**Background**
Physiotherapy clinics and sports laboratories train and test legs after injury. They need a motor-loaded rehabilitation chair. A seated patient works a leg lever whose force or speed is controlled. Behind the chair, a second user pulls a free rope for squats and ankle work. One station is used at a time.

**Goals**
- Leg lever: up to 630 N m and 175 kg at the shins, at least 90° of swing, 700°/s at light load.
- Free rope: up to 110 kg, 3.5 m of pull, 4 m/s at light load, from level to straight up.
- Full load in sets of one minute with two minutes of rest.
- Sitters up to 135 kg. Adjustment of at least 120 mm for thigh length and 200 mm for shin length.
- A 15.6 inch touch screen (VESA 75, 1.4 kg) for the sitter and another for the rear user. Sitters pull themselves up by whatever is near, so the front screen's support must bear 675 N downward.
- An emergency stop within reach of each user.

**Constraints**
- 150 machines a year, at a making cost of at most 15,000 euros each.
- Parked, it fits a bay 1.3 m wide, 1.8 m long and 2.1 m high.
- At most 350 kg, movable by staff, and never bolted to the floor. It must not tip under the free rope's full load, or with a sitter on the seat's front edge.
- It takes the clinics' squat platform: two 40 x 40 mm tongues, 300 mm apart, centred 65 mm above the floor, each locked by a 12 mm pin.
- Supply 230 V, 50 Hz, at most 8 A. Electrical safety to IEC 60601-1.
- Indoor use, wiped daily with disinfectant.

# The design

Positions are from the tower's front foot: y rearward, z up from the floor.

**1. What the loads ask**
- Shins: 630 N m on rollers 360 mm down the lever is 630 / 0.36 = 1750 N. The pelvis pushes back about as hard, and each thigh presses the seat's front with up to 1700 N.
- Free rope: 110 kg is 1080 N.
- A weight stack can't hold a set speed, and its iron would eat into the mass limit. The load comes from a motor.

**2. One winch for both stations**
A geared motor at the knee needs a 630 N m gearbox beside the leg, and the rope then needs a second motor and drive. The cost aim speaks against that. One servo winch in the tower loads both.
- The drum's rope runs over a head sheave, round a floating block, over a rear sheave and out at the back. The block's lower sheave hauls the lever's rope.
- The idle station rests on its stop: the rope's ball in a cone, or the lever on a buffer. Nothing is rehooked.
- The buffer sees 630 N m / 0.14 m = 4.5 kN and is rated for 6 kN. The motor's peak would make that 2281 N x 0.425 m / 0.14 m = 6.9 kN, so the drive's torque limit must be set below 22 N m while the lever rests there.

**3. Ratio and motor**
- An aluminium sector keeps the lever's rope at 480 mm radius. The drum's pitch radius is 48 mm, which gives 10:1. A toothed belt adds 112/24, so the total is 46.7:1.
- A 10.2 N m motor (25.5 peak) gives 10.2 x 46.7 x 0.92 = 438 N m rated and 1095 N m peak at the lever.
- Full load needs 630 / (46.7 x 0.92) = 14.7 N m. One minute in three makes that 14.7 x √(1/3) = 8.5 N m effective, below the rating.
- At the start of the swing the rope's arm falls to 425 mm, and the pull rises to 1480 N. That takes 1.62 times the rated current of 17 A, or 28 A; the drive gives 35 A continuously.
- Without the belt, the drum would need a motor of 1480 x 0.048 / 0.92 = 77 N m.
- At 5590 rpm the lever reaches 5590 x 6 / 46.7 = 718°/s, and the rope 6.0 m/s.
- The rope is 4 mm HMPE with 18 kN strength, twelve times its working pull. Four metres take 13.3 turns, so one layer in a 5 mm pitch groove fits a 100 mm drum.

**4. The rope leaves low, so that the tower stands**
- An outlet at 1.6 m pulled level would tip with 1080 x 1.6 = 1730 N m. The machine resists with 277 x 9.81 x 0.35 = 950 N m about its rear feet, with its centre of mass estimated at y 140.
- The outlet therefore sits at z 202, where a level pull makes 220 N m.
- Pulled straight up, the rope makes 1080 x 0.848 = 916 N m about the front feet, against 277 x 9.81 x 0.41 = 1114. Feet 95 mm further back, by the seat posts, would leave 813 against 856.
- The front feet therefore stand at the base's corners, 460 mm apart, with the front castors between them. A sitter on the seat's front edge loads these feet with about 3420 N. Even without the seat posts' help, that bends the 10 mm base at the tower's front with 3420 x 270 / 10470 mm³ = 88 MPa, or 176 if only half its width bears, against 235 MPa yield.
- A swivel lets the rope follow the user 35° each way.

**5. A lever for one leg or two**
- The lever is a 40 x 30 x 3 stainless tube on two 6305 bearings. With 175 kg at the shortest roller setting it bends with 200 N m, about 70 MPa at a pin hole.
- The roller slider runs on acetal liners. A plunger locks it every 19 mm over 228 mm.
- One leg alone twists the lever. Two 10 mm S355 cheeks, 50 mm apart, carry the axle. Plates above and below box them in at the neck.
- Two pins through the cheeks limit the swing to suit the patient.

**6. The backrest moves, the seat doesn't**
- A sliding seat would put the thighs' load through rails. The pan is welded to the cheeks instead, with a rib under each front corner.
- The backrest hangs from a 16 mm rod behind the head pad and swings out 13° at its foot. The pelvis comes from 640 to 495 mm behind the knee axis, in six steps.
- The 12 mm lock pin takes 1750 x 620 / 665 = 1630 N in double shear, 7 MPa.

**7. A screen arm that people lean on**
- The arm is a 40 x 3 tube. At the knuckle's face, 675 N x 583 mm / 3003 mm³ = 131 MPa, against 235 MPa yield.
- Its 30 mm S355 pin sees about 157 MPa.
- The arm swings 60° outward to let the sitter in.

**8. Processes for 150 a year**
That number doesn't repay moulds or castings for the body, so it is cut, folded and welded.
- Base (10 mm), walls (4 mm), cheeks and brackets: laser-cut steel. Flat outlines carry the detail, and edges that hands meet are broken by 0.3 mm.
- Frame: sawn 40 x 40 x 5 tube. One drilling pattern serves all seven cross tubes.
- Front skin: 2 mm sheet, rolled to 4440 mm radius and folded over as the roof.
- Rear sheets: laser-cut flat, with no bends, and screwed on.
- Drum, sheaves, housings and stubs: turned. Sector, belt pulley and screen heads: milled.
- Lever tube, hub and slider: stainless, for the disinfectant.
- Pads: routed plywood, moulded foam and leather.

**9. Bought in**
Servo motor with brake and encoder, drive, belt, bearings, load cell, sensors, medical filter and power supply, computer, screens, safety relay, stop buttons, castors, levelling feet, buffers, ball lock pins and a clinic step.

**10. Leads kept off the ropes**
- A folded duct encloses the rising rope where it passes the electrics. Clips on the duct and on a lacing bar hold the leads.
- Screen leads run inside their arms. The 25 mm holes pass a 20 x 11 mm plug, and split grommets close round the leads afterwards.
- The service door carries only its earth lead. Inlet, fans and the rear buttons sit on fixed panels.
- The dump resistor is screwed to the base plate, which takes its heat.
- Each stop button breaks both channels of the safety relay. The drive stops first, then torque, brake and contactor circuits open.

**Order of assembly**
1. Weld the cheeks into a box and finish their holes in line. Weld the frame and powder coat it.
2. Fit castors, feet, dump resistor, front sheave and pedestal.
3. Hang the backrest and fit its lock and the head pad.
4. Build the winch on the bench, slide it in from the rear and bolt it down.
5. Add foot sheave, load cell, swivel, electrics plate, block and sheave shelf.
6. Shim the lever between the cheeks and add the rollers.
7. Fit seat, handles and screens. Reeve both ropes and plug in the leads.
8. Add the side panels, close the rear, calibrate and test the stops.

**Service**
- The door opens onto the power supply, control board, safety relay, filter and contactor. The servo drive and computer lie mostly behind the head panel, which has to be unscrewed too.
- The drum rope's knot can be reached with the winch in place.
- A turnbuckle takes up stretch in the lever's rope.

**Check against the brief**
- Lever torque: met with both legs, at 1095 N m peak, or 836 at the start of the swing, where the buffer's limit of 22 N m holds. Met by calculation with one leg alone: 1750 N puts 1750 x 138 / 27 = 8.9 kN on each hub bearing from the twist, against a 6305's static rating of about 11.5 kN. A 6205 would get 1750 x 138 / 29 = 8.3 kN, above its 7.8. One leg is held to half load until the hub passes a test.
- Lever swing and speed: met, 100° and 718°/s.
- Free rope: met, 1970 N at the buffer's limit of 22 N m, 4 m and 6.0 m/s, from 15° below level to straight up.
- Duty: not yet shown for the motor. Held at the start of the swing, full load takes 1480 x 0.048 / (4.67 x 0.92) x √(1/3) = 9.55 N m effective, below the 10.2 rating, but the 0.92 is an estimate, and at 0.86 nothing is left. The losses must be measured before release, and a larger motor chosen if they are that high. A pinion of 26 teeth instead of 24 would make it 10.3. Full load held there, and the heat in motor and dump resistor, are to be tested.
- Thigh adjustment: met, 145 mm. A pelvis-to-knee length under 495 mm needs a cushion.
- Shin adjustment: met, 228 mm.
- Sitter of 135 kg: strength to be tested. On the front edge he makes 1350 x 0.381 = 514 N m against 1114, so tipping is met on the levelling feet. These must be screwed down before use, for on the castors he would put about 174 kg on each front one, which is made for 150. That gets forgotten, so the chair doesn't tip on its castors either: with their wheels turned back he makes 1350 x 0.425 = 574 N m, and the rope pulled straight up 1080 x 0.804 = 868, against 277 x 9.81 x 0.366 = 995. The castors' overload stays open: with the wheels turned back and the chair at 308 kg it reaches about 182 kg, so the front ones must be changed for a type that carries at least 200 kg.
- Tipping by the rope: met by calculation, pulled level and straight up. The centre of mass is an estimate. It may lie 73 mm further forward before the chair tips on its feet, and 46 mm on its castors, and must be measured on the finished chair before the pull is tested.
- Screens: VESA 75 met. Arm strength met by calculation, its welds to be tested. Swung fully outward, the arm's 675 N makes 675 x 0.54 = 365 N m about the right-hand feet, against 277 x 9.81 x 0.222 = 603. On the castors, with their wheels turned inward, it is 467 against 544. These sums take the centre of mass midway between the sides, but both screens hang on the right. On the castors it may lie only (544 - 467) / (277 x 9.81) = 0.028 m that way before the chair tips, so this too must be measured, with the arm swung out. Front feet by the seat posts, 220 mm apart, would let the chair tip, with 472 against 429.
- Emergency stops: met for the sitter, beside the right hand, and for a rear user close to the tower. One who stands back with the rope drawn out wears a third button, clipped to the belt on a coiled lead that stretches to 6 m. The grip can be 4 + 0.3 = 4.3 m behind the tower, and the belt an arm's length further. The lead is screwed into a socket in the rear button's box, and without it the circuit stays open. Whether it keeps clear of the running rope is to be tested.
- Bay: met, about 1.15 m wide over the rear screen, 1.53 m long and 1.85 m high.
- Mass: the budget is 277 kg and the estimate for the finished pieces is 308 kg. Both meet 350 kg; to be weighed.
- Moving by staff: four castors of 150 kg each; push force to be tested.
- Squat platform: met, two sockets 300 mm apart and centred 65 mm above the floor, with 42 mm openings and pin holes of 12.5 mm. The tongues have 1 mm of play up and down, so the levelling feet may lift the chair no further than that.
- Supply current and IEC 60601-1: to be tested. The motor's 1600 W and the 24 V supply's 150 W already take 1750 / 230 = 7.6 A, before losses and power factor, so the drive's input power must first be limited to keep the whole within 8 A. The earth leakage of drive, filter and motor lead must be added up as well.
- Disinfectant: to be tested on leather and webbing. Alcohol dries out the one and soaks into the other, so whichever fails must give way to a coated fabric.
- Cost: not costed. Parts and shop hours must be added up against the 15,000 euros before release. One motor and no body tooling serve it. Grinding edges by hand, estimated at six hours a machine, works against it.
- The seat is high, about 790 mm at its middle, so short patients need a step. A clinic step comes with it, 200 mm high and rated for 200 kg, with a ribbed rubber top and rubber feet. It is taken away before the lever moves, and parks under the seat, beside the rope.

The step and the belt's button come in the box, and aren't drawn in the model that follows.

design.py (build123d, millimetres) builds the pieces and their assembly, and ends with product, the parts list, where each made piece names the folder of its shop programs. Its other words: bodies: what moves as one, the first standing still; joins: how the copies of a body hold; joints: a tree, each at 0 in the pose drawn; stops: copies that meet at the end of a range; couples: gears, screws, belts and cables; springs: their two ends; cables: drawn only; order: each copy with the way it comes from, and how far; show: about six seconds of the product at work; carries: the load of its use; yearly: how many are made in a year; spec: the ratings, loads, sizes and flows of such a product; drives: what moves each axis; tools: tool points with their payload. Part 1 of 6:

FILE: design.py
"""Motor-loaded rehabilitation chair: one servo winch loads a leg lever in front and a free rope at the rear."""

import functools
import math

from build123d import *


CLEAR = {3: 3.4, 4: 4.5, 5: 5.5, 6: 6.6, 8: 9, 10: 11, 12: 13.5}  # clearance holes by thread
PITCH = {3: 0.5, 4: 0.7, 5: 0.8, 6: 1, 8: 1.25, 10: 1.5, 12: 1.75}
SIDES = (1, -1)  # the sitter's left, then right


def sin(degrees):
    return math.sin(math.radians(degrees))


def cos(degrees):
    return math.cos(math.radians(degrees))


def tan(degrees):
    return math.tan(math.radians(degrees))


# ---- Base and tower
HEIGHT, DECK, BASE_T = 1850, 100, 10
BASE_HALF = [(254, -305, 40), (403, 451, 3), (330, 515, 3)]  # x, y, corner radius
TONGUE_HALF, TONGUE_END, TONGUE_R = 45, 545, 20  # of the base, under the rope's swivel
CASTOR_H, CASTOR_PAD, CASTOR_HOLES = 80, 80, 60
CASTORS = [(k * x, y) for x, y in ((135, -250), (300, 420)) for k in SIDES]
FEET = [(k * x, y) for x, y in ((230, -270), (215, 490)) for k in SIDES]  # levelling feet under the front corners and the rear edge, clear of the castors' swing
FOOT_BOSS_D, FOOT_BOSS_L, FOOT_TAP, FOOT_STEM = 25, 50, 30, 58
DOCK_X, DOCK_W, DOCK_T, DOCK_R, DOCK_L, DOCK_MOUTH = 150, 50, 4, 6, 300, 560  # sockets for the squat platform's 40 x 40 tongues
DOCK_PIN, DOCK_PIN_AT, DOCK_SWITCH_AT = 12.5, 25, 265  # its lock pin and the switch that senses it, from the mouth
TOWER_HALF, TOWER_DEPTH, WALL_T, SKIN_T = 228, 515, 4, 2
INSIDE = TOWER_HALF - WALL_T
FRONT_R, FRONT_PLUMB = 4440, 290  # the front is an arc that stands plumb at this height
HATCH_W, HATCH_TOP = 10, 125  # the rope's way from the tower into the pedestal
TUBE, TUBE_T, TUBE_R, VENT_D = 40, 5, 7.5, 5.5  # frame tube
BACK_Y = TOWER_DEPTH - SKIN_T
POST_X, POST_Y = INSIDE - TUBE / 2, BACK_Y - TUBE / 2
TIE_HOLES_X = 80
PANEL_T, PANEL_REAR, PANEL_INSET = 3, 430, 14
PANEL_Z = (115, 197, 1755, 1837)  # front foot, rear foot, rear top, front top
PANEL_SCREWS_Z = [135 + 420 * k for k in range(5)]
PANEL_HOLE, PANEL_SLOT_L = 4.8, 6  # ISO 273 coarse; the middle screw places a panel, the others stand in upright slots that their heads cover
EDGE_BREAK = 0.3  # on the cut edges of base, walls, panels, pan, cheeks and sector that a hand meets
COVERS = {"foot": (102, 500, (130, 470)), "door": (500, 1199, (535, 865, 1165)), "head": (1200, 1846, (1235, 1520, 1810))}  # the rear: from, to, screws
COVER_SCREWS = {name: [(k * POST_X, z) for z in heights for k in SIDES] for name, (_, _, heights) in COVERS.items()}
DOOR_SCREWS = [at for screws in COVER_SCREWS.values() for at in screws]
DOOR_HANDLES, DOOR_HANDLE_L = [(k * 110, 920) for k in SIDES], 120
PEDESTAL_HALF, PEDESTAL_FOOT, PEDESTAL_LEAN, PEDESTAL_RISE, PEDESTAL_REAR_TOP = 177, -162, 13, 538, 595
PEDESTAL_LUG, PEDESTAL_LUG_T, PEDESTAL_SCREWS_Z = 30, 6, (200, 430)  # screwed on from inside the tower
SLOT_W, SLOT_H, THROAT_W, THROAT_FROM = 48, 126, 76, 465  # rope slot; throat for cheeks and sector

# ---- Pads. A row: along, half width, middle height, underside, seam across, seam height, bolster height, edge radius
HIDE, PLY, BOARD_INSET, WRAP, SKIVE, PIPING = 1.2, 12, 11, 16, 2, 5
SEAT_ROWS = [(0, 205, 84, 0, 150, 84, 96, 12), (5, 220, 92, 0, 150, 94, 108, 14), (22, 233, 94, 0, 152, 97, 117, 16),
             (120, 234, 97, 0, 156, 100, 118, 16), (290, 234, 113, 0, 168, 115, 126, 16), (420, 234, 126, 0, 186, 127, 131, 16),
             (500, 234, 128, 0, 198, 128, 129, 16), (560, 234, 120, 0, 204, 120, 120, 16), (598, 234, 106, 11, 206, 106, 106, 15),
             (622, 232, 88, 29, 207, 88, 88, 14), (633, 228, 71, 46, 207, 71, 71, 10), (635, 222, 65, 52, 207, 65, 65, 6)]
BACK_ROWS = [(0, 165, 58, 0, 138, 58, 60, 12), (4, 181, 70, 0, 145, 70, 74, 14), (14, 194, 80, 0, 150, 81, 87, 16),
             (30, 202, 86, 0, 152, 87, 95, 18), (65, 206, 89, 0, 152, 91, 101, 18), (150, 206, 84, 0, 150, 86, 97, 18),
             (330, 205, 65, 0, 143, 67, 78, 18), (470, 204, 68, 0, 144, 70, 80, 18), (575, 204, 76, 0, 149, 78, 87, 18),
             (605, 201, 76, 0, 151, 78, 85, 18), (621, 194, 72, 0, 150, 73, 77, 16), (631, 181, 63, 0, 145, 63, 66, 14),
             (635, 165, 52, 0, 138, 52, 54, 12)]
HEAD_ROWS = [(0, 164, 56, 0, 144, 56, 58, 12), (4, 178, 66, 0, 148, 66, 69, 14), (15, 192, 78, 0, 153, 78, 83, 16),
             (35, 203, 90, 0, 156, 90, 98, 18), (70, 208, 101, 0, 155, 101, 113, 18), (110, 208, 108, 0, 154, 108, 122, 18),
             (135, 208, 107, 0, 153, 107, 125, 18), (152, 208, 101, 0, 152, 102, 126, 18)]
CROWN_ROWS = [HEAD_ROWS[-1], (162, 208, 111, 0, 159, 110, 126, 18), (180, 206, 121, 0, 170, 120, 126, 17),
              (200, 201, 125, 0, 177, 124, 124, 13), (216, 192, 122, 0, 170, 122, 122, 11), (227, 180, 115, 0, 158, 115, 115, 10),
              (231, 170, 108, 0, 152, 108, 108, 8)]  # the head pad above its cross seam, mitred toward the corners
SEAT_REAR, SEAT_SLOPE, SEAT_BOARD_L = (-22, 636), 8, 552
NOTCH_W, NOTCH_FROM, NOTCH_SEAM = 80, 505, (4, 1.5)  # the seam down the middle of its end: half width, depth
BACK_TOUCH, BACK_BELOW, HEAD_TOUCH, HEAD_BELOW, PAD_GAP = 1075, 322, 1510, 122, 2  # where each pad lies nearest the tower
BACK_ROWS_FIXED = (52, 566)  # up the backrest
BACK_FIXINGS, HEAD_FIXINGS = ([(k * x, s) for s in rows for k in SIDES] for x, rows in ((130, BACK_ROWS_FIXED), (110, (HEAD_BELOW - 68, HEAD_BELOW + 68))))
PAD_BOSS_D, PAD_BOSS_L, PAD_BOSS_HEAD = 18, 20, (26, 3.5)
PAN_HALF, PAN_FROM, PAN_TO, PAN_T, PAN_NOTCH = 205, 30, 530, 5, (56, 488)  # its notch: half width, from
RIB_S, RIB_T, RIB_ROOT, RIB_TIP, RIB_END = 510, 8, 42, 8, 200  # under each front corner of the pan
SEAT_SCREW_X, GRAB_S, ANCHOR_S, LAP_S = 192, (78, 432), 44, 265
SEAT_FIXINGS = [(k * SEAT_SCREW_X, s) for s in (ANCHOR_S, *GRAB_S) for k in SIDES]

# ---- The backrest hangs from a hinge behind the head pad, and is locked in seven places that bring the knee onto the lever's axis
BACK_HINGE, BACK_RANGE, BACK_STEPS = (720, -38), 13, 6  # the hinge: up the backrest, out of it
BACK_PLATE_L, BACK_PLATE_W, BACK_T, BACK_SCREW_IN, BACK_ARM_X = 320, 54, 8, 14, 150
# Slots in the skin for strut, arms and their welds, which leave no room for a finger: x, z, width, length
BACK_SLOTS = [(0, 821, 22, 68)] + [(k * BACK_ARM_X, *slot) for k in SIDES for slot in ((1328, 22, 68), (1410, 11, 162))]
HINGE_D, HINGE_BORE, HINGE_BOSS_R = 16, 16.25, 17
STRUT_OUT, STRUT_TAIL, STRUT_PLAY, STRUT_FLOAT = 682, 1.4, 0.5, 4  # its slots are longer than their pins by the float, for the welded frame's tolerance
LOCK_R, LOCK_ANGLE, LOCK_D, LOCK_HOLE, LOCK_STROKE, LOCK_LUG_FOOT = 665, 0.8, 12, 12.5, 20, 32
BACK_STOP_R, BACK_STOP_D, CROSS_PIN_D, CROSS_PIN_L = 642, 8, 4, 22
SPRING_WIRE, SPRING_MEAN, SPRING_COILS, SPRING_L, SPRING_FREE = 1.25, 15, 12, 60, 85

# ---- Cheeks and leg lever
PIVOT_Y, PIVOT_Z, LEVER_POSE, LEVER_RANGE = -706, 838, 8, (-10, 90)
CHEEK_T, CHEEK_GAP, CHEEK_FOOT, CHEEK_TAIL = 10, 50, 560, 50
CHEEK_OUT = CHEEK_GAP / 2 + CHEEK_T
CHEEK_NOSE = [(78, -107, 25), (27, -107, 20), (42, -10, 50), (14, 66, 20), (-62, 64, 50), (-90, 18, 80),
              (-86, -42, 75), (0, -140, 28), (108, -163, 60), (186, -183, 60)]  # y and z from the pivot, corner radius
INDEX_ROWS = [(74, -131, 9), (62, -122, 8)]  # radius, first angle from plumb, holes
INDEX_STEP, INDEX_D = 17.5, 8.5
SPACER_AT, SPACER_D, PARK_HOLES = (-6, 50), 16, [(215, -164), (275, -176)]  # parked range pins
NECK_T, NECK_PLATES = 6, {"roof": ((90, -116), 15, 104), "floor": ((95, -146), 17, 245)}  # they box the cheeks: front edge, fall, length
TAB_AT = (131, -147)
SEAT_POST_X, SEAT_POST_Y = 110, -130
AXLE_D, HUB_D, HUB_L, CAP_D, CAP_T = 20, 72, 44, 36, 8
DIAL_R, DIAL_T, DIAL_TICKS = 46, 1, range(-130, -5, 5)
LEVER_W, LEVER_D, LEVER_T, LEVER_R, LEVER_L, LEVER_SKIM = 30, 40, 3, 5, 497, 0.3  # the tube's faces are milled true for the slider
LEVER_SIDE, LEVER_FACE = LEVER_W / 2 - LEVER_SKIM, LEVER_D / 2 - LEVER_SKIM
LEVER_HOLE_D, LEVER_PITCH = 8.5, 19
LEVER_HOLES = [158 + LEVER_PITCH * k for k in range(15)]
PIN_AT, ROLLER_AT, SLIDER_FROM, SLIDER_TO = LEVER_HOLES[11], 360, 332, 390
SLIDE_RANGE = (LEVER_HOLES[2] - PIN_AT, LEVER_HOLES[-1] - PIN_AT)
SLIDER_W, SLIDER_D, SLIDER_T, SLIDER_R, SLIDER_BORE = 45, 55, 6, 7, (35, 45, 3)  # bored after welding: width, depth, corner radius
LINER_LIP, LINER_L, LINER_SCREW, LINER_NOTCH = 2, 27, 6, (10, 9)
PLUNGER_BOSS_D, PLUNGER_BOSS_L, PLUNGER_THREAD, PLUNGER_STROKE, PLUNGER_WAY = 22, 8, 12, 8, 17
SECTOR_SCREWS, ROPE_BOLT, ROPE_BOLT_Y, ROPE_BUSH_L = (112, 457), 476, 5, 23
ROPE_SLOT_W, ROPE_SLOT = 10, (466, 492)  # for the rope's eye, which at the start of the swing leaves 26 degrees downward
LEVER_PAD, LEVER_PAD_T = (41, 125), 8  # from and to, on each side of the lever between the cheeks
ROPE_D, ROPE_R = 4, 480
SECTOR_T, SECTOR_OUT, SECTOR_IN, SECTOR_SPAN, SECTOR_POCKET, SECTOR_GROOVE, SECTOR_TOE = 15, 485, 417, 64, 2, 8, 467
RUNOUT_R, RUNOUT_ANGLE = 40, 45  # the floor of the groove falls away at its far end, where the rope leaves it with the leg straight
GUSSET_TOP, GUSSET_TOP_Y, GUSSET_FLARE, GUSSET_FRONT, SECTOR_CORNER = 100, 43, 11.2, 31, 3.2
SECTOR_HOLES = [(446 * sin(a), 446 * cos(a), 28) for a in range(14, 57, 7)] + [(44, 244, 7), (46, 264, 11), (49, 295, 17), (54, 334, 26), (59, 380, 32)]
STOP_AT, STOP_T, BUFFER_D, BUFFER_H = 133, 10, 40, 20
ROLLER_D, ROLLER_FROM, ROLLER_L, STUB_D, CORE_D, DISC_D, DISC_T = 114, 38, 200, 25, 32, 50, 6
GATHER_R, GATHER_BORE, PLEATS, PLEAT_H, ROLLER_SEAM = 32, 42, 12, 3.5, 186

# ---- Winch
DRUM_Y, DRUM_Z, DRUM_D, DRUM_L, DRUM_HUB, DRUM_BORE, DRUM_RECESS, DRUM_CHAMFER = 210, 270, 96, 100, 80, 30, 44, 2.5
GROOVE_PITCH, GROOVE_TIP, GROOVE_ANGLE, GROOVE_START = 5, 2, 60, -55
MOTOR_Y, MOTOR_Z, MOTOR_FLANGE, MOTOR_FLANGE_T, MOTOR_PILOT, MOTOR_PCD, MOTOR_SHAFT = 165, 538, 130, 12, 110, 145, 24
WINCH_X, WINCH_T, WINCH_BEND, WINCH_FOOT = 62, 6, 8, 132
WINCH_SCREWS = [(k * 116, y) for y in (130, 290) for k in SIDES]
TIE_D, KEEPER_D, KEEPER_BORE, END_TAP = 20, 29, 21, 18
WINCH_TIES = [(118, 175), (DRUM_Y - (DRUM_D + ROPE_D + KEEPER_D) / 2 - 1, DRUM_Z), (190, 372)]  # the second carries the keeper
HOUSING_D, HOUSING_PILOT, HOUSING_PCD, HOUSING_T = 96, 62, 82, 10
SHOULDER_X, PULLEY_X, PULLEY_W, ENCODER_SHAFT, ENCODER_EARS = 53, 74, 24, 10, 50
KEY_W, KEY_H, KEY_SEAT, DRUM_KEY_L, PULLEY_KEY_L = 8, 7, 4, 56, 20
BELT_PITCH, BELT_W, BELT_TEETH, BELT_LAND, BELT_BACK, BELT_X = 8, 20, 144, 0.69, 1.5, 86
PULLEY_TEETH, PINION_TEETH = 112, 24
GAP_R, GAP_DEPTH, GAP_FLANK, TOOTH_TIP_R = 2.76, 3.55, 9, 0.9  # the groove for an HTD 8M belt
PULLEY_R, PINION_R = (z * BELT_PITCH / 2 / math.pi for z in (PULLEY_TEETH, PINION_TEETH))
WINDOW_D, WINDOW_PCD = 68, 172
IDLER_D, IDLER_W, IDLER_AT, IDLER_SLOT = 90, 24, (252, 468), 20  # on the back of the slack span, where an 8M belt asks for 85 or more
MOTOR_RATED, MOTOR_PEAK, MOTOR_RPM = 10.2, 25.5, 5590  # N m, and the most turns that the drive lets it make
EFFICIENCY = 0.92  # of the belt and five sheaves
BELT_RATIO, ROPE_RATIO = PULLEY_TEETH / PINION_TEETH, ROPE_R / (DRUM_D / 2)

# ---- Reeving
SHEAVE_R, SHEAVE_D, SHEAVE_W, SHEAVE_GAP, SHEAVE_FLANK, LUG_T = 40, 90, 20, 28, 20, 4
RISE_Y = DRUM_Y + DRUM_D / 2
HEAD_Y, BLOCK_Y, CELL_Y, REAR_Y, SWIVEL_Y = (RISE_Y + n * SHEAVE_R for n in (1, 3, 4, 5, 6))
NOSE_Y, ANGLE_AXLE, ANGLE_W, ANGLE_FOOT, ANGLE_BEND, ANGLE_HOLES = -112, 46, 64, 58, 5, (44, 20)
SHELF_Z, SHELF_T, SHELF_HALF = 1600, 10, 95
BLOCK_SPAN, BLOCK_HALF, BLOCK_W, KEEP_R, BLOCK_FOOT, FOOT_PINS = 55, 120, 60, 49, (40, 16), 11
ROD_X, ROD_D, ROD_L, ROD_SHIM, GUIDE_SIZE, GUIDE_BORE, GUIDE_SCREWS = 45, 14, 830, 1, (40, 44, 40), 14.25, 15
BLOCK_RATIO = math.radians(ROPE_R) / 2  # mm a degree of the lever
ROPE_SLACK = 130  # in the lever's rope as it lies
BLOCK_OVER = 60  # left above the block with that rope taut and the lever at home, so that the free rope's pull runs through the load cell
BLOCK_UP = round(-LEVER_RANGE[0] * BLOCK_RATIO + ROPE_SLACK / 2 + BLOCK_OVER)
BLOCK_DOWN = ROD_L + ROD_SHIM - 2 * (BUFFER_H + BLOCK_HALF) - BLOCK_UP
BLOCK_Z = SHELF_Z - TUBE - BUFFER_H - BLOCK_HALF - BLOCK_UP
WIRE_AT, WIRE_EARS = (59, 347), 52  # the draw-wire sensor on the shelf

# ---- The free rope leaves at the tower's foot, so that it loads a squat or an ankle, and has too short an arm to tip the tower
SWIVEL_Z, SWIVEL_D, SWIVEL_H, SWIVEL_PCD, SWIVEL_TAP, SWIVEL_RANGE, SWIVEL_STOP_R = DECK + SKIN_T, 86, 44, 65, 16, 35, 35
STOP_PIN_D, STOP_PIN_L, STOP_PIN_DEPTH = 8, 40, 20  # hardened dowels ISO 8734, which bear the rope pulled sideways
STOP_PIN_SHANK, STOP_PIN_SEAT = STOP_PIN_D + 0.01, STOP_PIN_D - 0.01  # the middle of m6, and of a hole reamed N7
SWIVEL_STOP = SWIVEL_RANGE + math.degrees(math.asin((SHEAVE_GAP / 2 + LUG_T + STOP_PIN_D / 2) / SWIVEL_STOP_R))
SPINDLE_HEAD, SPINDLE_TOP, ROPE_WAY = 60, 56, 10
FORK_AXLE, FORK_R, FORK_CORE_R, FORK_WINDOW = 84, 56, 60, SHEAVE_D + 5
FORK_Z, FORK_FACE, FORK_EXIT = SWIVEL_Z + SPINDLE_TOP, SHEAVE_R + FORK_CORE_R, FORK_AXLE - SHEAVE_R
BALL_D, BALL_SEAT_D, BALL_SEAT_ANGLE, ROPE_TRAVEL = 45, 25, 118, 4000
BALL_SEAT_DEPTH = BALL_SEAT_D / 2 / tan(BALL_SEAT_ANGLE / 2)
BALL_Y, OUTLET_Z = SWIVEL_Y + FORK_FACE - BALL_SEAT_DEPTH + BALL_D / 2 / sin(BALL_SEAT_ANGLE / 2), FORK_Z + FORK_EXIT
HOOD_HALF, HOOD_FRONT, HOOD_H = 66, 450, 226

# ---- Handles
GRAB_D, GRAB_T, GRAB_R, GRAB_X, GRAB_RISE, GRAB_RUN = 22, 2, 33, 272, 76, 266
LOOP_D, LOOP_T, LOOP_R, LOOP_X, LOOP_Y, GRIP_D, GRIP_BORE = 25, 2, 40, 432, 490, 31, 24.2
LOOP_Z = [828 + 202 * k for k in range(4)]
FERRULE_D, FERRULE_L, FERRULE_FLOOR, PEG_END, PLUG_L, PLUG_SUNK = 50, 30, 6, 396, 25, 4

# ---- Screens
ARM_D, ARM_T, ARM_R, ARM_X, ARM_PIVOT_Y, ARM_Z, ARM_Y, ARM_RANGE = 40, 3, 445, -272, -180, 565, -788, 60  # swung in, it stands clear of the roller's end
ARM_PIVOT_X, ARM_TAIL, ARM_BORE, REAR_ARM_T = -225, 35, 40.25, 2  # the pivot stands beside the tube, whose open end takes the leads
KNUCKLE_W, KNUCKLE_L, KNUCKLE_Z, FRICTION_T = 50, 100, (-28, 47), 2
ARM_PIN_D, ARM_COLLAR_D, ARM_COLLAR_T, ARM_BRACKET_W, ARM_BRACKET_T, ARM_STOP_D, ARM_STOP_AT = 30, 44, 8, 80, 20, 10, 35  # for half a sitter's weight on the arm's top
ARM_BRACKET_Z = ARM_Z + KNUCKLE_Z[1] + FRICTION_T + ARM_COLLAR_T
SCREEN_Z, SCREEN_YAW, SCREEN_TILT, TILT_RANGE, TILT_BORE = 1087, 12, 21, 22, 8.5
REAR_SCREEN_X, REAR_SCREEN_Z, REAR_SCREEN_PAN, REAR_BOLTS = -503, 1598, 10, 38
HEAD_H, HEAD_W, HEAD_TAIL, HEAD_BORE_TOP, TILT_Y, HEAD_NOSE, SET_SCREW_Z = 40, 70, 27, 12, 63, 10, -4
VESA, VESA_T, VESA_H, VESA_EAR, NYLON_T = 75, 2.5, 94, 28, 1.6
VESA_GAP = HEAD_NOSE * cos(TILT_RANGE) + HEAD_H / 2 * sin(TILT_RANGE)  # the head's nose is the tilt stop
SCREEN_W, SCREEN_H, SCREEN_T = 378, 236, 36
LEAD_HOLE, HEAD_WAY = 16, 18  # for a stop button's gland; for a bolt's head, into a post
LOOM_HOLE, LOOM_SLOT, LOOM_BORE, FLANGE_WAY = 25, (46, 22), 10, 32  # they pass an HDMI plug, 20 x 11; split grommets then close round the leads

# ---- Webbing
WEB_W, WEB_T, PLY_GAP = 50, 2, 0.1
BAR_SIZE, BAR_T, BAR_SCREWS, BAR_TAIL, BAR_X, TAIL_S = (50, 14), 3, 24, 22, 185, 468  # a strap's end is clamped under a bar, and runs on past it
CHEST_AT, CHEST_LEANS, CHEST_W, CHEST_END_L, CHEST_LUG_T, ANKLE_OUT, BUCKLE_AT = (231, 1112), (4.5, -1.5), 40, 280, 6, 26, 84
ANCHOR_T, ANCHOR_SLOT, ANCHOR_GAP, ANCHOR_BAR, ANCHOR_TAIL = 8, (80, 13), 8, 6, 62

# ---- Electrics. A unit: x, z, distance between its two screws
RACK_Y, RACK_T, RACK_HALF, RACK_Z = 225, 2, 180, (735, 1380)
UNITS = {"drive": (-131, 1242, 224), "filter": (-90, 940, 100), "contactor": (-90, 825, 90), "relay": (-100, 1070, 124),
         "earth": (-165, 850, 84), "computer": (126, 1258, 192), "supply": (122, 920, 176)}
RESISTOR_AT, RESISTOR_EARS = (-170, 140), 200  # the dump resistor lies on the base, which takes its heat, away from the other units
PCB_SIZE, PCB_HOLES, PCB_AT, PCB_T, STANDOFF_L, PLUG_H = (100, 120), (90, 110), (115, 1095), 1.6, 8, 7
PCB_PLUGS = {"supply": (-41, -44), "fan 1": (-41, -32), "fan 2": (-41, -20), "platform": (-41, -6), "block": (-41, 9), "load cell": (-41, 25), "computer": (-41, 42),
             "brake": (41, -43), "contactor": (41, -29), "thermal": (41, -16), "encoder": (41, 1), "relay": (41, 21), "drive": (41, 40)}
FANS, FAN_HOLES, FAN_SLOT_W = [(105, 420), (105, 1340)], 105, 6
INLET_AT, USB_AT, RESET_AT, SOCKET_EARS, REAR_STOP_AT = (-115, 215), (105, 1470), (-90, 1380), 44, (-90, 1290)
FRONT_STOP_AT, STOP_EARS, STOP_BRACKET_T, STOP_BRACKET_RISE = (355, 345), 66, 6, 30  # beside the sitter's right hand: across and along the seat
EARTH_BASE, EARTH_COVERS = (-198, 420), {"foot": (-160, 320), "door": (-150, 640), "head": (-165, 1450)}
CLINCH_HOLE = 5.4
LACING_Y, LACING_Z, LACING_W, LACING_T = 305, 760, 25, 4
CLIPS_X, CLIP_BORE, CLIP_T, CLIP_TAB = (-208, -170, -128, -86, 105, 150), 16, 1.5, 16
DUCT_HALF, DUCT_DEPTH, DUCT_T, DUCT_FLANGE, DUCT_Z, DUCT_CLIPS_Z = 36, 60, 1.5, 56, (790, 1400), (940, 1050, 1130, 1330)
SKIN_LEAD_HOLES = [(-200, 520), (-150, 500)]  # for the front screen, beside the pedestal; for the stop button, inside it


def front_y(z):
    """The tower's front face at a height."""
    return FRONT_R - math.sqrt(FRONT_R ** 2 - max(z - FRONT_PLUMB, 0) ** 2)


def front_lean(z):
    return math.degrees(math.asin(max(z - FRONT_PLUMB, 0) / FRONT_R))


def on_front(x, z):
    """A frame on the tower's front: y up the slope, z out of the front."""
    return Location((x, front_y(z), z), (90 - front_lean(z), 0, 0))


def pad_place(touch, below):
    return on_front(0, touch) * Location((0, -below, PAD_GAP))


SEAT = Location((0, *SEAT_REAR), (-SEAT_SLOPE, 0, 180))  # y forward along the seat, x to the sitter's right
BACK, HEAD = pad_place(BACK_TOUCH, BACK_BELOW), pad_place(HEAD_TOUCH, HEAD_BELOW)
HINGE = BACK * Location((0, *BACK_HINGE))
LEVER = Location((0, PIVOT_Y, PIVOT_Z), (-LEVER_POSE, 0, 0))  # the lever hangs along -z
PAN_UNDER = HIDE - PAN_T
GRAB_H = PAN_UNDER - GRAB_D / 2


def spot(place, x, y, z):
    """A point of a placed frame, in the product's frame."""
    return tuple((place * Location((x, y, z))).position)


def way(place, x, y, z):
    return tuple(Vector(spot(place, x, y, z)) - place.position)


def aim(origin, z_dir, x_dir=None):
    return Plane(origin=origin, z_dir=z_dir, x_dir=x_dir).location


def ring_of(pcd, count, start=0):
    return [(pcd / 2 * cos(start + 360 * k / count), pcd / 2 * sin(start + 360 * k / count)) for k in range(count)]


def corners(a, b):
    return [(i * a / 2, j * b / 2) for i in SIDES for j in SIDES]


def rounded_path(points, closed=False):
    """Lines through (point, corner radius) pairs, joined by tangent arcs."""
    spots, stops, edges = [Vector(p) for p, _ in points], [], []
    for k, (p, (_, r)) in enumerate(zip(spots, points)):
        if not r:
            stops.append((p, None, p))
            continue
        a, b = (spots[k - 1] - p).normalized(), (spots[(k + 1) % len(spots)] - p).normalized()
        half = a.get_angle(b) / 2
        stops.append((p + a * (r / tan(half)), p + (a + b).normalized() * (r / sin(half) - r), p + b * (r / tan(half))))
    for k, (start, middle, end) in enumerate(stops):
        if middle is not None:
            edges.append(Edge.make_three_point_arc(start, middle, end))
        following = stops[(k + 1) % len(stops)][0]
        if (closed or k < len(stops) - 1) and (following - end).length > 1e-6:
            edges.append(Edge.make_line(end, following))
    return Wire(edges)


def outline(points):
    """A face from corners (u, v) or (u, v, radius), looking along +z."""
    face = Face(rounded_path([(p[:2], p[2] if len(p) > 2 else 0) for p in points], closed=True))
    return face if face.normal_at().Z > 0 else -face


def band(points, t):
    """The section of a bent strip, t thick, along its middle line of corners (u, v, middle radius)."""
    spots, sides = [Vector(p[:2]) for p in points], {1: [], -1: []}
    runs = [(b - a).normalized() for a, b in zip(spots, spots[1:])]
    for k, p in enumerate(spots):
        a, b = runs[max(k - 1, 0)], runs[min(k, len(runs) - 1)]
        left = Vector(-(a + b).Y, (a + b).X).normalized() * (t / 2 / cos(a.get_angle(b) / 2))
        for side in SIDES:
            r = points[k][2] - side * math.copysign(t / 2, a.cross(b).Z) if len(points[k]) > 2 else 0
            sides[side].append(((p + left * side).X, (p + left * side).Y, r))
    return outline(sides[1] + sides[-1][::-1])


def block(x, y, z):
    """A box between the ends of three ranges."""
    return Solid.make_box(*(abs(b - a) for a, b in (x, y, z)), Plane((min(x), min(y), min(z))))


def rod(d, start, end):
    run = Vector(end) - Vector(start)
    return Solid.make_cylinder(d / 2, run.length, Plane(origin=start, z_dir=run))


def turned(profile):
    """A half section of corners (radius, z), to revolve about z."""
    return Plane.XZ * outline(profile)


def across(path, d, wall=0):
    """The round section at the start of a path, to sweep along it."""
    plane = Plane(origin=path @ 0, z_dir=path % 0)
    return Face(Wire.make_circle(d / 2, plane), [Wire.make_circle(d / 2 - wall, plane)] if wall else [])


def rims(part, *faces):
    """The outline of a flat piece's top (1) or underside (-1)."""
    return [edge for k in faces for edge in part.faces().sort_by(Axis.Z)[-1 if k > 0 else 0].outer_wire().edges()]


# ================================================================ Welded body

ANGLE_SCREWS = corners(2 * ANGLE_HOLES[0], 2 * ANGLE_HOLES[1])
FOOT_SHEAVES_Y = (NOSE_Y, HEAD_Y)
DOCK_SWITCH = (DOCK_X, DOCK_MOUTH - DOCK_SWITCH_AT)
SWIVEL_SCREWS = [(u, SWIVEL_Y + v) for u, v in ring_of(SWIVEL_PCD, 4, 45)]
SWIVEL_WAY = 45  # for the cap under its spindle
RESISTOR_SCREWS = [(RESISTOR_AT[0], RESISTOR_AT[1] + k * RESISTOR_EARS / 2) for k in SIDES]


def make_base_plate():
    half = BASE_HALF + [(TONGUE_HALF, TOWER_DEPTH, 5), (TONGUE_HALF, TONGUE_END, TONGUE_R)]
    with BuildPart() as part:
        with BuildSketch():
            add(outline(half + [(-x, y, r) for x, y, r in half[::-1]]))
            for d, spots in ((10, WINCH_SCREWS), (8, [(x, y + at) for at in FOOT_SHEAVES_Y for x, y in ANGLE_SCREWS]), (CLEAR[6], SWIVEL_SCREWS), (SWIVEL_WAY, [(0, SWIVEL_Y)]),
                             (CLEAR[12], [(0, CELL_Y)]), (5, [EARTH_BASE]), (12, [DOCK_SWITCH]), (4, RESISTOR_SCREWS)):  # winch, sheaves, swivel, load cell, earth, switch, resistor
                with Locations(*spots):
                    Circle(d / 2, mode=Mode.SUBTRACT)
        extrude(amount=BASE_T)
        chamfer(rims(part, 1, -1), EDGE_BREAK)
    return part.part


def make_castor_pad():
    with BuildPart() as part:
        with BuildSketch():
            RectangleRounded(CASTOR_PAD + 10, CASTOR_PAD + 10, 8)
            with Locations(*corners(CASTOR_HOLES, CASTOR_HOLES)):
                Circle(8 / 2, mode=Mode.SUBTRACT)
        extrude(amount=BASE_T)
    return part.part


def make_foot_boss():
    r = FOOT_BOSS_D / 2
    with BuildPart() as part:
        revolve(turned([(r - 0.5, 0), (r, 0.5), (r, FOOT_BOSS_L), (0, FOOT_BOSS_L)] + tapped_end(12, 0, FOOT_TAP, 1)[::-1]), Axis.Z)
    return part.part


def make_platform_socket():
    """Its mouth, on y = 0, stands out behind the base, so that the lock pin drops in from above."""
    with BuildPart() as part:
        extrude(Plane.XZ * box_section(DOCK_W, DOCK_W, DOCK_T, DOCK_R), amount=DOCK_L)
        with Locations(*[aim((0, -DOCK_PIN_AT, k * DOCK_W / 2), (0, 0, k)) for k in SIDES]):
            Hole(DOCK_PIN / 2, DOCK_T + 2)
        with Locations((0, -DOCK_SWITCH_AT, DOCK_W / 2)):
            Hole(CLEAR[12] / 2, DOCK_T + 2)
    return part.part


def front_edge(low, high, inset=0):
    """The tower's front line between two heights, in y and z."""
    middle = (FRONT_PLUMB + high) / 2
    return [Edge.make_line((inset, low), (inset, FRONT_PLUMB)),
            Edge.make_three_point_arc(*((front_y(z) + inset, z) for z in (FRONT_PLUMB, middle, high)))]


PANEL_SCREWS = [(front_y(z) + PANEL_INSET, z) for z in PANEL_SCREWS_Z]
REAR_ARM_HOLES = [(CLEAR[8], LOOP_Y, REAR_SCREEN_Z + k * REAR_BOLTS) for k in SIDES] + [(LOOM_HOLE, POST_Y, REAR_SCREEN_Z)]
LOOP_HOLES = [(CLEAR[10], LOOP_Y, z) for z in LOOP_Z]
LOCK_AT, BACK_STOP_AT = (spot(HINGE, 0, -r * cos(LOCK_ANGLE), r * sin(LOCK_ANGLE))[1:] for r in (LOCK_R, BACK_STOP_R))
LOCK_WAY = (LOCK_D + 2, *LOCK_AT)


def side_wall(side, holes):
    """Lies flat: x is the product's y, y its z."""
    with BuildPart() as part:
        with BuildSketch():
            with BuildLine():
                add(front_edge(DECK, HEIGHT))
                Polyline((front_y(HEIGHT), HEIGHT), (TOWER_DEPTH, HEIGHT), (TOWER_DEPTH, DECK), (0, DECK))
            make_face()
            with Locations(*PANEL_SCREWS):
                Circle(4 / 2, mode=Mode.SUBTRACT)
            for d, y, z in LOOP_HOLES + [(HINGE_BORE, *spot(HINGE, 0, 0, 0)[1:])] + holes:
                with Locations((y, z)):
                    Circle(d / 2, mode=Mode.SUBTRACT)
        extrude(amount=WALL_T)
        chamfer(rims(part, side), EDGE_BREAK)
    return part.part


def make_left_wall():
    return side_wall(1, [])


def make_right_wall():
    return side_wall(-1, REAR_ARM_HOLES + [LOCK_WAY])


def side_panel(side, holes):
    foot, rear_foot, rear_top, top = PANEL_Z
    with BuildPart() as part:
        with BuildSketch() as sketch:
            with BuildLine():
                add(front_edge(foot, top, 1))
                Polyline((front_y(top) + 1, top), (PANEL_REAR, rear_top), (PANEL_REAR, rear_foot), (1, foot))
            make_face()
            fillet(sketch.vertices().group_by(Axis.X)[-1], 20)
            fillet([sketch.vertices().sort_by(Axis.Y)[k] for k in (0, -1)], 3)
            with Locations(*PANEL_SCREWS[:2], *PANEL_SCREWS[3:]):
                SlotOverall(PANEL_SLOT_L, PANEL_HOLE, rotation=90, mode=Mode.SUBTRACT)
            for d, y, z in [(PANEL_HOLE, *PANEL_SCREWS[2])] + holes:
                with Locations((y, z)):
                    Circle(d / 2, mode=Mode.SUBTRACT)
        extrude(amount=PANEL_T)
        chamfer(rims(part, side), EDGE_BREAK)
    return part.part


def make_left_panel():
    return side_panel(1, [])


def make_right_panel():
    return side_panel(-1, [LOCK_WAY])


PAD_BOSSES = [HEAD * Location((x, s, HIDE)) for x, s in HEAD_FIXINGS]
PEDESTAL_LUGS = [on_front(k * (PEDESTAL_HALF - SKIN_T - PEDESTAL_LUG / 2), z) for z in PEDESTAL_SCREWS_Z for k in SIDES]
SKIN_GROMMETS = [on_front(*at) for at in SKIN_LEAD_HOLES]
ROLLED_TOP = HEIGHT - 30  # the rolls leave the last of the front straight


def make_front_skin():
    """Front and roof in one sheet: rolled, then folded over at the top."""
    lean, rolled = front_lean(ROLLED_TOP), FRONT_R - SKIN_T / 2
    knee = FRONT_PLUMB + rolled * tan(lean / 2)
    roof = HEIGHT - SKIN_T / 2
    with BuildPart() as part:
        line = [(SKIN_T / 2, DECK), (SKIN_T / 2, knee, rolled), (SKIN_T / 2 + (roof - knee) * tan(lean), roof, 1.5 * SKIN_T), (TOWER_DEPTH, roof)]
        extrude(Plane.YZ * band(line, SKIN_T), amount=INSIDE, both=True)
        with BuildSketch(Plane.XZ):  # behind the pedestal
            with Locations((0, DECK)):
                RectangleRounded(HATCH_W, 2 * (HATCH_TOP - DECK), 4)
            with Locations(*[(k * (CHEEK_OUT - CHEEK_T / 2), CHEEK_FOOT + TUBE / 2) for k in SIDES]):
                Rectangle(CHEEK_T + 1, TUBE + 2)
        extrude(amount=-30, mode=Mode.SUBTRACT)
        for d, places in ((CLEAR[6], PEDESTAL_LUGS), (LOOM_HOLE, SKIN_GROMMETS)):
            with Locations(*places):
                Hole(d / 2, 2 * SKIN_T)
        for x, z, *size in BACK_SLOTS:  # behind the pads
            with BuildSketch(on_front(x, z)):
                RectangleRounded(*size, 4)
            extrude(amount=5, both=True, mode=Mode.SUBTRACT)
        for boss in PAD_BOSSES:
            _, y, z = boss.position
            middle = spot(boss, 0, 0, -(front_y(z) - y) * cos(front_lean(z)) - SKIN_T / 2)
            with BuildSketch(Plane(middle, z_dir=(0, -cos(front_lean(middle[2])), sin(front_lean(middle[2]))))):
                Circle(PAD_BOSS_D / 2)
            extrude(amount=5, both=True, mode=Mode.SUBTRACT)
    return part.part


def make_pad_boss():
    """Its head lies between the head pad's board and the skin, and it is welded from inside."""
    r, bore, head, neck = (PAD_BOSS_D - 0.4) / 2, CLEAR[8] / 2, PAD_BOSS_HEAD[0] / 2, PAD_BOSS_HEAD[1]
    with BuildPart() as part:
        revolve(turned([(bore, 0), (head, 0), (head, neck), (r, neck), (r, PAD_BOSS_L - 0.5), (r - 0.5, PAD_BOSS_L), (bore, PAD_BOSS_L)]), Axis.Z)
    return part.part


def make_lacing_bar():
    """Between the walls; its clips hold the leads away from the ropes."""
    with BuildPart() as part:
        with BuildSketch():
            Rectangle(2 * INSIDE, LACING_W)
            with Locations(*[(x + CLIP_TAB, 0) for x in CLIPS_X]):
                Circle(4 / 2, mode=Mode.SUBTRACT)
        extrude(amount=LACING_T)
    return part.part


def box_section(w=TUBE, h=TUBE, wall=TUBE_T, r=TUBE_R):
    with BuildSketch() as sketch:
        RectangleRounded(w, h, r)
        RectangleRounded(w - 2 * wall, h - 2 * wall, r - wall, mode=Mode.SUBTRACT)
    return sketch.sketch


POST_L = HEIGHT - SKIN_T - DECK - 10


def rear_post(side, holes):
    """The heads of the bolts pass its inner wall and bear on the outer one."""
    with BuildPart() as part:
        extrude(box_section(), amount=POST_L)
        for d, y, z in LOOP_HOLES + holes:
            for k, size in ((side, d), (-side, max(d, HEAD_WAY))):
                with Locations(aim((k * TUBE / 2, y - POST_Y, z - DECK), (k, 0, 0))):
                    Hole(size / 2, TUBE_T + 2)
        with Locations(*[aim((0, TUBE / 2, z - DECK), (0, 1, 0)) for x, z in DOOR_SCREWS if x > 0]):
            Hole(5 / 2, TUBE_T + 2)
    return part.part


def make_left_post():
    return rear_post(1, [])


def make_right_post():
    return rear_post(-1, REAR_ARM_HOLES)


TUBE_BORES = [(0, CLEAR[8], 15)] + [(k * ROD_X, CLEAR[6], 12) for k in SIDES]  # buffer and guide rods: place, screw's hole, way for its head


def make_cross_tube():
    # One drilling serves all seven places: shelf, guide rods, buffers and electrics plate
    with BuildPart() as part:
        extrude(Plane.YZ * box_section(), amount=INSIDE, both=True)
        for x, *sizes in TUBE_BORES:
            for k, d in zip((-1, 1), sizes):
                with Locations(aim((x, 0, k * TUBE / 2), (0, 0, k))):
                    Hole(d / 2, TUBE_T + 2)
        with Locations(*[(k * TIE_HOLES_X, 0, TUBE / 2) for k in SIDES]):
            Hole(5 / 2, TUBE_T + 2)
    return part.part


SEAT_POST_L, BEARER_HALF = CHEEK_FOOT - TUBE - DECK, SEAT_POST_X + TUBE / 2 + 10


def make_seat_post():
    with BuildPart() as part:
        extrude(box_section(), amount=SEAT_POST_L)
        with Locations(aim((0, TUBE / 2, TUBE), (0, 1, 0))):
            Hole(VENT_D / 2, TUBE_T + 2)
    return part.part


def make_seat_bearer():
    with BuildPart() as part:
        extrude(Plane.YZ * box_section(), amount=BEARER_HALF, both=True)
    return part.part


def under_pan(s):
    """The pan's underside, (y, z) from the lever's pivot."""
    _, y, z = spot(SEAT, 0, s, PAN_UNDER)
    return y - PIVOT_Y, z - PIVOT_Z


INDEX_HOLES = [(r * sin(first + INDEX_STEP * k), -r * cos(first + INDEX_STEP * k)) for r, first, count in INDEX_ROWS for k in range(count)]


def make_cheek():
    """Carries seat and lever. Lies flat about the pivot: x is the product's y, y its z."""
    foot, tail = CHEEK_FOOT - PIVOT_Z, CHEEK_TAIL - PIVOT_Y
    beam = [(456, foot, 100), (tail, foot), (tail, foot + TUBE), (under_pan(0)[0], foot + TUBE, 10), (*under_pan(PAN_FROM), 3)]
    with BuildPart() as part:
        with BuildSketch():
            add(outline([(*under_pan(545), 40)] + CHEEK_NOSE + beam))
            Circle(AXLE_D / 2, mode=Mode.SUBTRACT)
            with Locations(*INDEX_HOLES, *PARK_HOLES):
                Circle(INDEX_D / 2, mode=Mode.SUBTRACT)
            with Locations(TAB_AT), GridLocations(BAR_SCREWS, 0, 2, 1):
                Circle(5 / 2, mode=Mode.SUBTRACT)
        extrude(amount=CHEEK_T)
        chamfer(rims(part, 1, -1), EDGE_BREAK)
    return part.part


def make_cheek_spacer():
    with BuildPart() as part:
        Cylinder(SPACER_D / 2, CHEEK_GAP)
    return part.part


def neck_plate(name):
    """With the cheeks, the two make a closed section against the twist of one leg working alone."""
    with BuildPart() as part:
        with BuildSketch():
            Rectangle(CHEEK_GAP, NECK_PLATES[name][2], align=(Align.CENTER, Align.MIN))
        extrude(amount=-NECK_T)
    return part.part


def make_neck_roof():
    return neck_plate("roof")


def make_neck_floor():
    return neck_plate("floor")


def make_stop_plate():
    with BuildPart() as part:
        with BuildSketch():
            Rectangle(CHEEK_GAP, 30)
            Circle(8 / 2, mode=Mode.SUBTRACT)
        extrude(amount=-STOP_T)
    return part.part


PAN_BARS = [Location((x, s, 0), (0, 0, turn)) for x, s, turn in ((-BAR_X, LAP_S, 90), (5 - BAR_X, TAIL_S, 180), (BAR_X, LAP_S, 90))]
LAP_SCREWS = [spot(bar, k * BAR_SCREWS / 2, 0, 0)[:2] for bar in PAN_BARS for k in SIDES]
ANCHOR_SCREWS = [(k * (SEAT_SCREW_X - ANCHOR_TAIL), ANCHOR_S) for k in SIDES]


def make_seat_pan():
    half = [(PAN_HALF, PAN_FROM, 8), (PAN_HALF, PAN_TO, 12), (PAN_NOTCH[0], PAN_TO, 5), (*PAN_NOTCH, 10)]
    with BuildPart() as part:
        with BuildSketch():
            add(outline(half + [(-x, s, r) for x, s, r in half[::-1]]))
            with Locations(*SEAT_FIXINGS):
                Circle(CLEAR[8] / 2, mode=Mode.SUBTRACT)
            with Locations(*LAP_SCREWS):
                Circle(5 / 2, mode=Mode.SUBTRACT)
        extrude(amount=PAN_T)
        chamfer(rims(part, -1), EDGE_BREAK)
        with Locations(*[(x, s, PAN_T) for x, s in ANCHOR_SCREWS]):
            CounterSinkHole(CLEAR[6] / 2, 1.12 * 6, PAN_T, 90)  # ISO 10642
    return part.part


def make_seat_rib():
    """Carries the thigh's pressure on the seat's front edge into the boxed neck of the cheeks."""
    with BuildPart() as part:
        extrude(outline([(CHEEK_OUT, 0), (RIB_END, 0), (RIB_END, -RIB_TIP, 5), (CHEEK_OUT, -RIB_ROOT)]), amount=RIB_T)
    return part.part


STOP_BRACKET_TOP = PAN_UNDER + STOP_BRACKET_RISE


def make_stop_bracket():
    """Comes out from under the pan, and holds the sitter's stop button up beside the right handle."""
    low, bend = PAN_UNDER - STOP_BRACKET_T / 2, 1.5 * STOP_BRACKET_T
    knee = GRAB_X + GRAB_D / 2 + 4
    line = [(PAN_HALF - 55, low), (knee, low, bend), (knee + STOP_BRACKET_RISE, low + STOP_BRACKET_RISE, bend), (FRONT_STOP_AT[0] + 30, low + STOP_BRACKET_RISE)]
    with BuildPart() as part:
        extrude(Plane.XZ * band(line, STOP_BRACKET_T), amount=STOP_EARS / 2 + 9, both=True)
        with Locations((FRONT_STOP_AT[0], 0, STOP_BRACKET_TOP)):
            Hole(LEAD_HOLE / 2, STOP_BRACKET_T)
            with GridLocations(0, STOP_EARS, 1, 2):
                Hole(4 / 2, STOP_BRACKET_T)
    return part.part


PEDESTAL_FRONT = Location((0, PEDESTAL_FOOT, DECK), (PEDESTAL_LEAN, 0, 0))  # z up the leaning face, y inward

def make_pedestal():
    half, bend = PEDESTAL_HALF - SKIN_T / 2, 2 * SKIN_T
    low, high = (spot(PEDESTAL_FRONT, 0, bend + 2, z)[1:] for z in (0, PEDESTAL_RISE))
    with BuildPart() as part:
        line = [(-half, bend + 2), (-half, SKIN_T / 2, 1.5 * SKIN_T), (half, SKIN_T / 2, 1.5 * SKIN_T), (half, bend + 2)]
        extrude(PEDESTAL_FRONT * band(line, SKIN_T), amount=PEDESTAL_RISE)
        with BuildSketch(Plane.YZ.offset(PEDESTAL_HALF - SKIN_T), Plane.YZ.offset(-PEDESTAL_HALF)):
            with BuildLine():
                add(front_edge(DECK, PEDESTAL_REAR_TOP))
                Polyline((front_y(PEDESTAL_REAR_TOP), PEDESTAL_REAR_TOP), high, low, (low[0] + 6, DECK), (0, DECK))
            make_face()
        extrude(amount=SKIN_T, dir=(1, 0, 0))
        with BuildSketch(Plane(PEDESTAL_FRONT * Plane.XZ.location)):
            RectangleRounded(SLOT_W, 2 * SLOT_H, 5)
            with Locations((0, PEDESTAL_RISE)):
                RectangleRounded(THROAT_W, 2 * (PEDESTAL_RISE - THROAT_FROM), 5)
        extrude(amount=-SKIN_T, mode=Mode.SUBTRACT)
    return part.part


def make_pedestal_lug():
    with BuildPart() as part:
        with BuildSketch():
            Rectangle(PEDESTAL_LUG, PEDESTAL_LUG)
            Circle(6 / 2, mode=Mode.SUBTRACT)
        extrude(amount=PEDESTAL_LUG_T)
    return part.part


def from_rear(at):
    return -at[0], at[1]


def vents(part):
    """The outer edges of a rear sheet's fan slots."""
    slots = [wire for wire in part.faces().sort_by(Axis.Z)[-1].inner_wires() if abs(wire.bounding_box().size.Y - FAN_SLOT_W) < 0.01]
    return [edge for wire in slots for edge in wire.edges()]


def rear_sheet(name, fan=None, sockets=()):
    """Lies flat, outer face up: x is the product's -x, y its z. A socket: place, size of its window."""
    low, high, _ = COVERS[name]
    with BuildSketch() as sketch:
        with Locations((0, (low + high) / 2)):
            RectangleRounded(2 * INSIDE - 2, high - low, 2)
        with Locations(*COVER_SCREWS[name]):
            Circle(CLEAR[5] / 2 + 0.5, mode=Mode.SUBTRACT)
        with Locations(from_rear(EARTH_COVERS[name])):
            Circle(CLEAR[5] / 2, mode=Mode.SUBTRACT)
        if fan:
            with Locations(from_rear(fan)):
                for rise in range(-50, 51, 10):
                    with Locations((0, rise)):
                        SlotOverall(2 * round(math.sqrt(57 ** 2 - rise ** 2)), FAN_SLOT_W, mode=Mode.SUBTRACT)
                with GridLocations(FAN_HOLES, FAN_HOLES, 2, 2):
                    Circle(CLEAR[4] / 2, mode=Mode.SUBTRACT)
        for at, size in sockets:
            with Locations(from_rear(at)):
                RectangleRounded(*size, 2, mode=Mode.SUBTRACT)
                with GridLocations(SOCKET_EARS, 0, 2, 1):
                    Circle(CLINCH_HOLE / 2, mode=Mode.SUBTRACT)
    return sketch.sketch


def make_foot_panel():
    """Stays on the tower, with the rope's outlet, the mains inlet and the intake fan."""
    with BuildPart() as part:
        with BuildSketch():
            add(rear_sheet("foot", FANS[0], [(INLET_AT, (29, 49))]))
            with Locations((0, DECK)):
                RectangleRounded(2 * HOOD_HALF, 2 * (HOOD_H - SKIN_T), 8, mode=Mode.SUBTRACT)
        extrude(amount=SKIN_T)
        chamfer(rims(part, 1) + vents(part), EDGE_BREAK)
    return part.part


def make_rear_cover():
    """The service door. It stands on the foot panel's edge while it is screwed on, and carries no lead but its earth."""
    with BuildPart() as part:
        extrude(rear_sheet("door"), amount=SKIN_T)
        chamfer(rims(part, 1), EDGE_BREAK)
        with Locations(*[(x, z, SKIN_T) for x, z in DOOR_HANDLES]), GridLocations(0, DOOR_HANDLE_L, 1, 2):
            Hole(CLEAR[5] / 2)
    return part.part


def make_head_panel():
    """Stays on the tower, with the buttons, the USB sockets and the exhaust fan."""
    with BuildPart() as part:
        with BuildSketch():
            add(rear_sheet("head", FANS[1], [(USB_AT, (21, 21)), (RESET_AT, (24, 24))]))
            with Locations(from_rear(REAR_STOP_AT)):
                Circle(LEAD_HOLE / 2, mode=Mode.SUBTRACT)
                with GridLocations(0, STOP_EARS, 1, 2):
                    Circle(CLINCH_HOLE / 2, mode=Mode.SUBTRACT)
        extrude(amount=SKIN_T)
        chamfer(rims(part, 1) + vents(part), EDGE_BREAK)
    return part.part


# ================================================================ Pads and webbing

def even(rows, count):
    """Rows at smooth steps, on curves that pass through the given ones and never overshoot them."""
    steps = [math.dist(a[:4], b[:4]) ** 0.6 for a, b in zip(rows, rows[1:])]
    rates = [[(v - u) / h for u, v in zip(a, b)] for a, b, h in zip(rows, rows[1:], steps)]
    slopes = [rates[0], *([2 * p * q / (p + q) if p * q > 0 else 0 for p, q in zip(a, b)] for a, b in zip(rates, rates[1:])), rates[-1]]
    out = []
    for i in range(count):
        s, k = i * sum(steps) / (count - 1), 0
        while k < len(steps) - 1 and s > steps[k]:
            s, k = s - steps[k], k + 1
        t, h = s / steps[k], steps[k]
        out.append([(1 + 2 * t) * (1 - t) ** 2 * a + t * (1 - t) ** 2 * h * p + t * t * (3 - 2 * t) * b + t * t * (t - 1) * h * q
                    for a, b, p, q in zip(rows[k], rows[k + 1], slopes[k], slopes[k + 1])])
    return out


def pad_section(piped, s, half, middle, low, seam, crease, bolster, r):
    """Across a pad: a panel between two seams, and a bolster on each side, whose edge is piped in the cover and plain in the foam."""
    r = min(r, 0.4 * (bolster - low), 0.6 * (half - seam))
    under, dip = r / 2, r / 7
    at = lambda x, z: Vector(x, s, z)
    wide = lambda z: half - z * tan(1.5)
    panel = [(1, crease - dip), (0.95, crease - dip / 5), (0.84, crease + (middle - crease) * 0.3), (0.5, crease + (middle - crease) * 0.78)]
    points = [(-f, z) for f, z in panel] + [(0, middle)] + panel[::-1]
    edges = [Edge.make_spline([at(f * seam, z) for f, z in points], parameters=[f + 1 for f, _ in points]),
             Edge.make_line(at(under - wide(low), low), at(wide(low) - under, low))]
    for k in SIDES:
        crest, piping = at(k * (wide(bolster - r) - r), bolster), at(k * wide(bolster - r), bolster - r)
        reach, hem = abs(crest.X) - seam, at(k * wide(low + under), low + under)
        cord = min(PIPING, 0.6 * (piping.Z - hem.Z))
        bead, welt = at(k * (wide(piping.Z - cord / 2) + 0.3 * cord * piped), piping.Z - cord / 2), at(k * wide(piping.Z - cord), piping.Z - cord)
        edges += [Edge.make_bezier(at(k * seam, crease - dip), at(k * (seam + reach / 4), (crease + bolster) / 2), at(k * (seam + 0.6 * reach), bolster), crest),
                  Edge.make_bezier(crest, crest + Vector(0.55 * k * r, 0, 0), piping + Vector(0, 0, 0.55 * r), piping),
                  Edge.make_spline([piping, bead, welt]),
                  Edge.make_line(welt, hem),
                  Edge.make_bezier(hem, at(k * wide(low), low), at(k * (wide(low) - under), low))]
    return Wire(edges)


def pad_rows(rows, inset, count, closed=(True, True)):
    """The rows of a pad's outside, or of the room one hide's thickness inside it."""
    rows, out = even(rows, count), []
    for k, row in enumerate(rows):
        before, after = rows[max(k - 1, 0)], rows[min(k + 1, count - 1)]
        slope = [(b - a) / (after[0] - before[0]) for a, b in zip(before, after)]
        shift = inset * (closed[0] * max(0, 1 - k / 4) ** 2 - closed[1] * max(0, 1 - (count - 1 - k) / 4) ** 2)
        inward = (0, 1, 1, -1, (row[5] - row[6]) / 55, 1, 1, 1)
        out.append([v + m * shift - w * inset * math.hypot(1, m if i < 7 else 0) for i, (v, m, w) in enumerate(zip(row, slope, inward))])
    return out


@functools.cache
def pad_body(pad, inset=0.0, piped=True):
    with BuildPart() as part:
        if pad == "head":
            lower, upper = pad_rows(HEAD_ROWS, inset, 18, (True, False)), pad_rows(CROWN_ROWS, inset, 15, (False, True))
            add(Solid.make_loft([pad_section(piped, *row) for row in lower]))
            add(Solid.make_loft([pad_section(piped, *row) for row in lower[-1:] + upper[1:]]))
        else:
            add(Solid.make_loft([pad_section(piped, *row) for row in pad_rows(SEAT_ROWS if pad == "seat" else BACK_ROWS, inset, 34)]))
        if pad == "seat":
            extrude(Plane.XY.offset(-10) * notch(inset, seam=True), amount=160, mode=Mode.SUBTRACT)
    return part.part
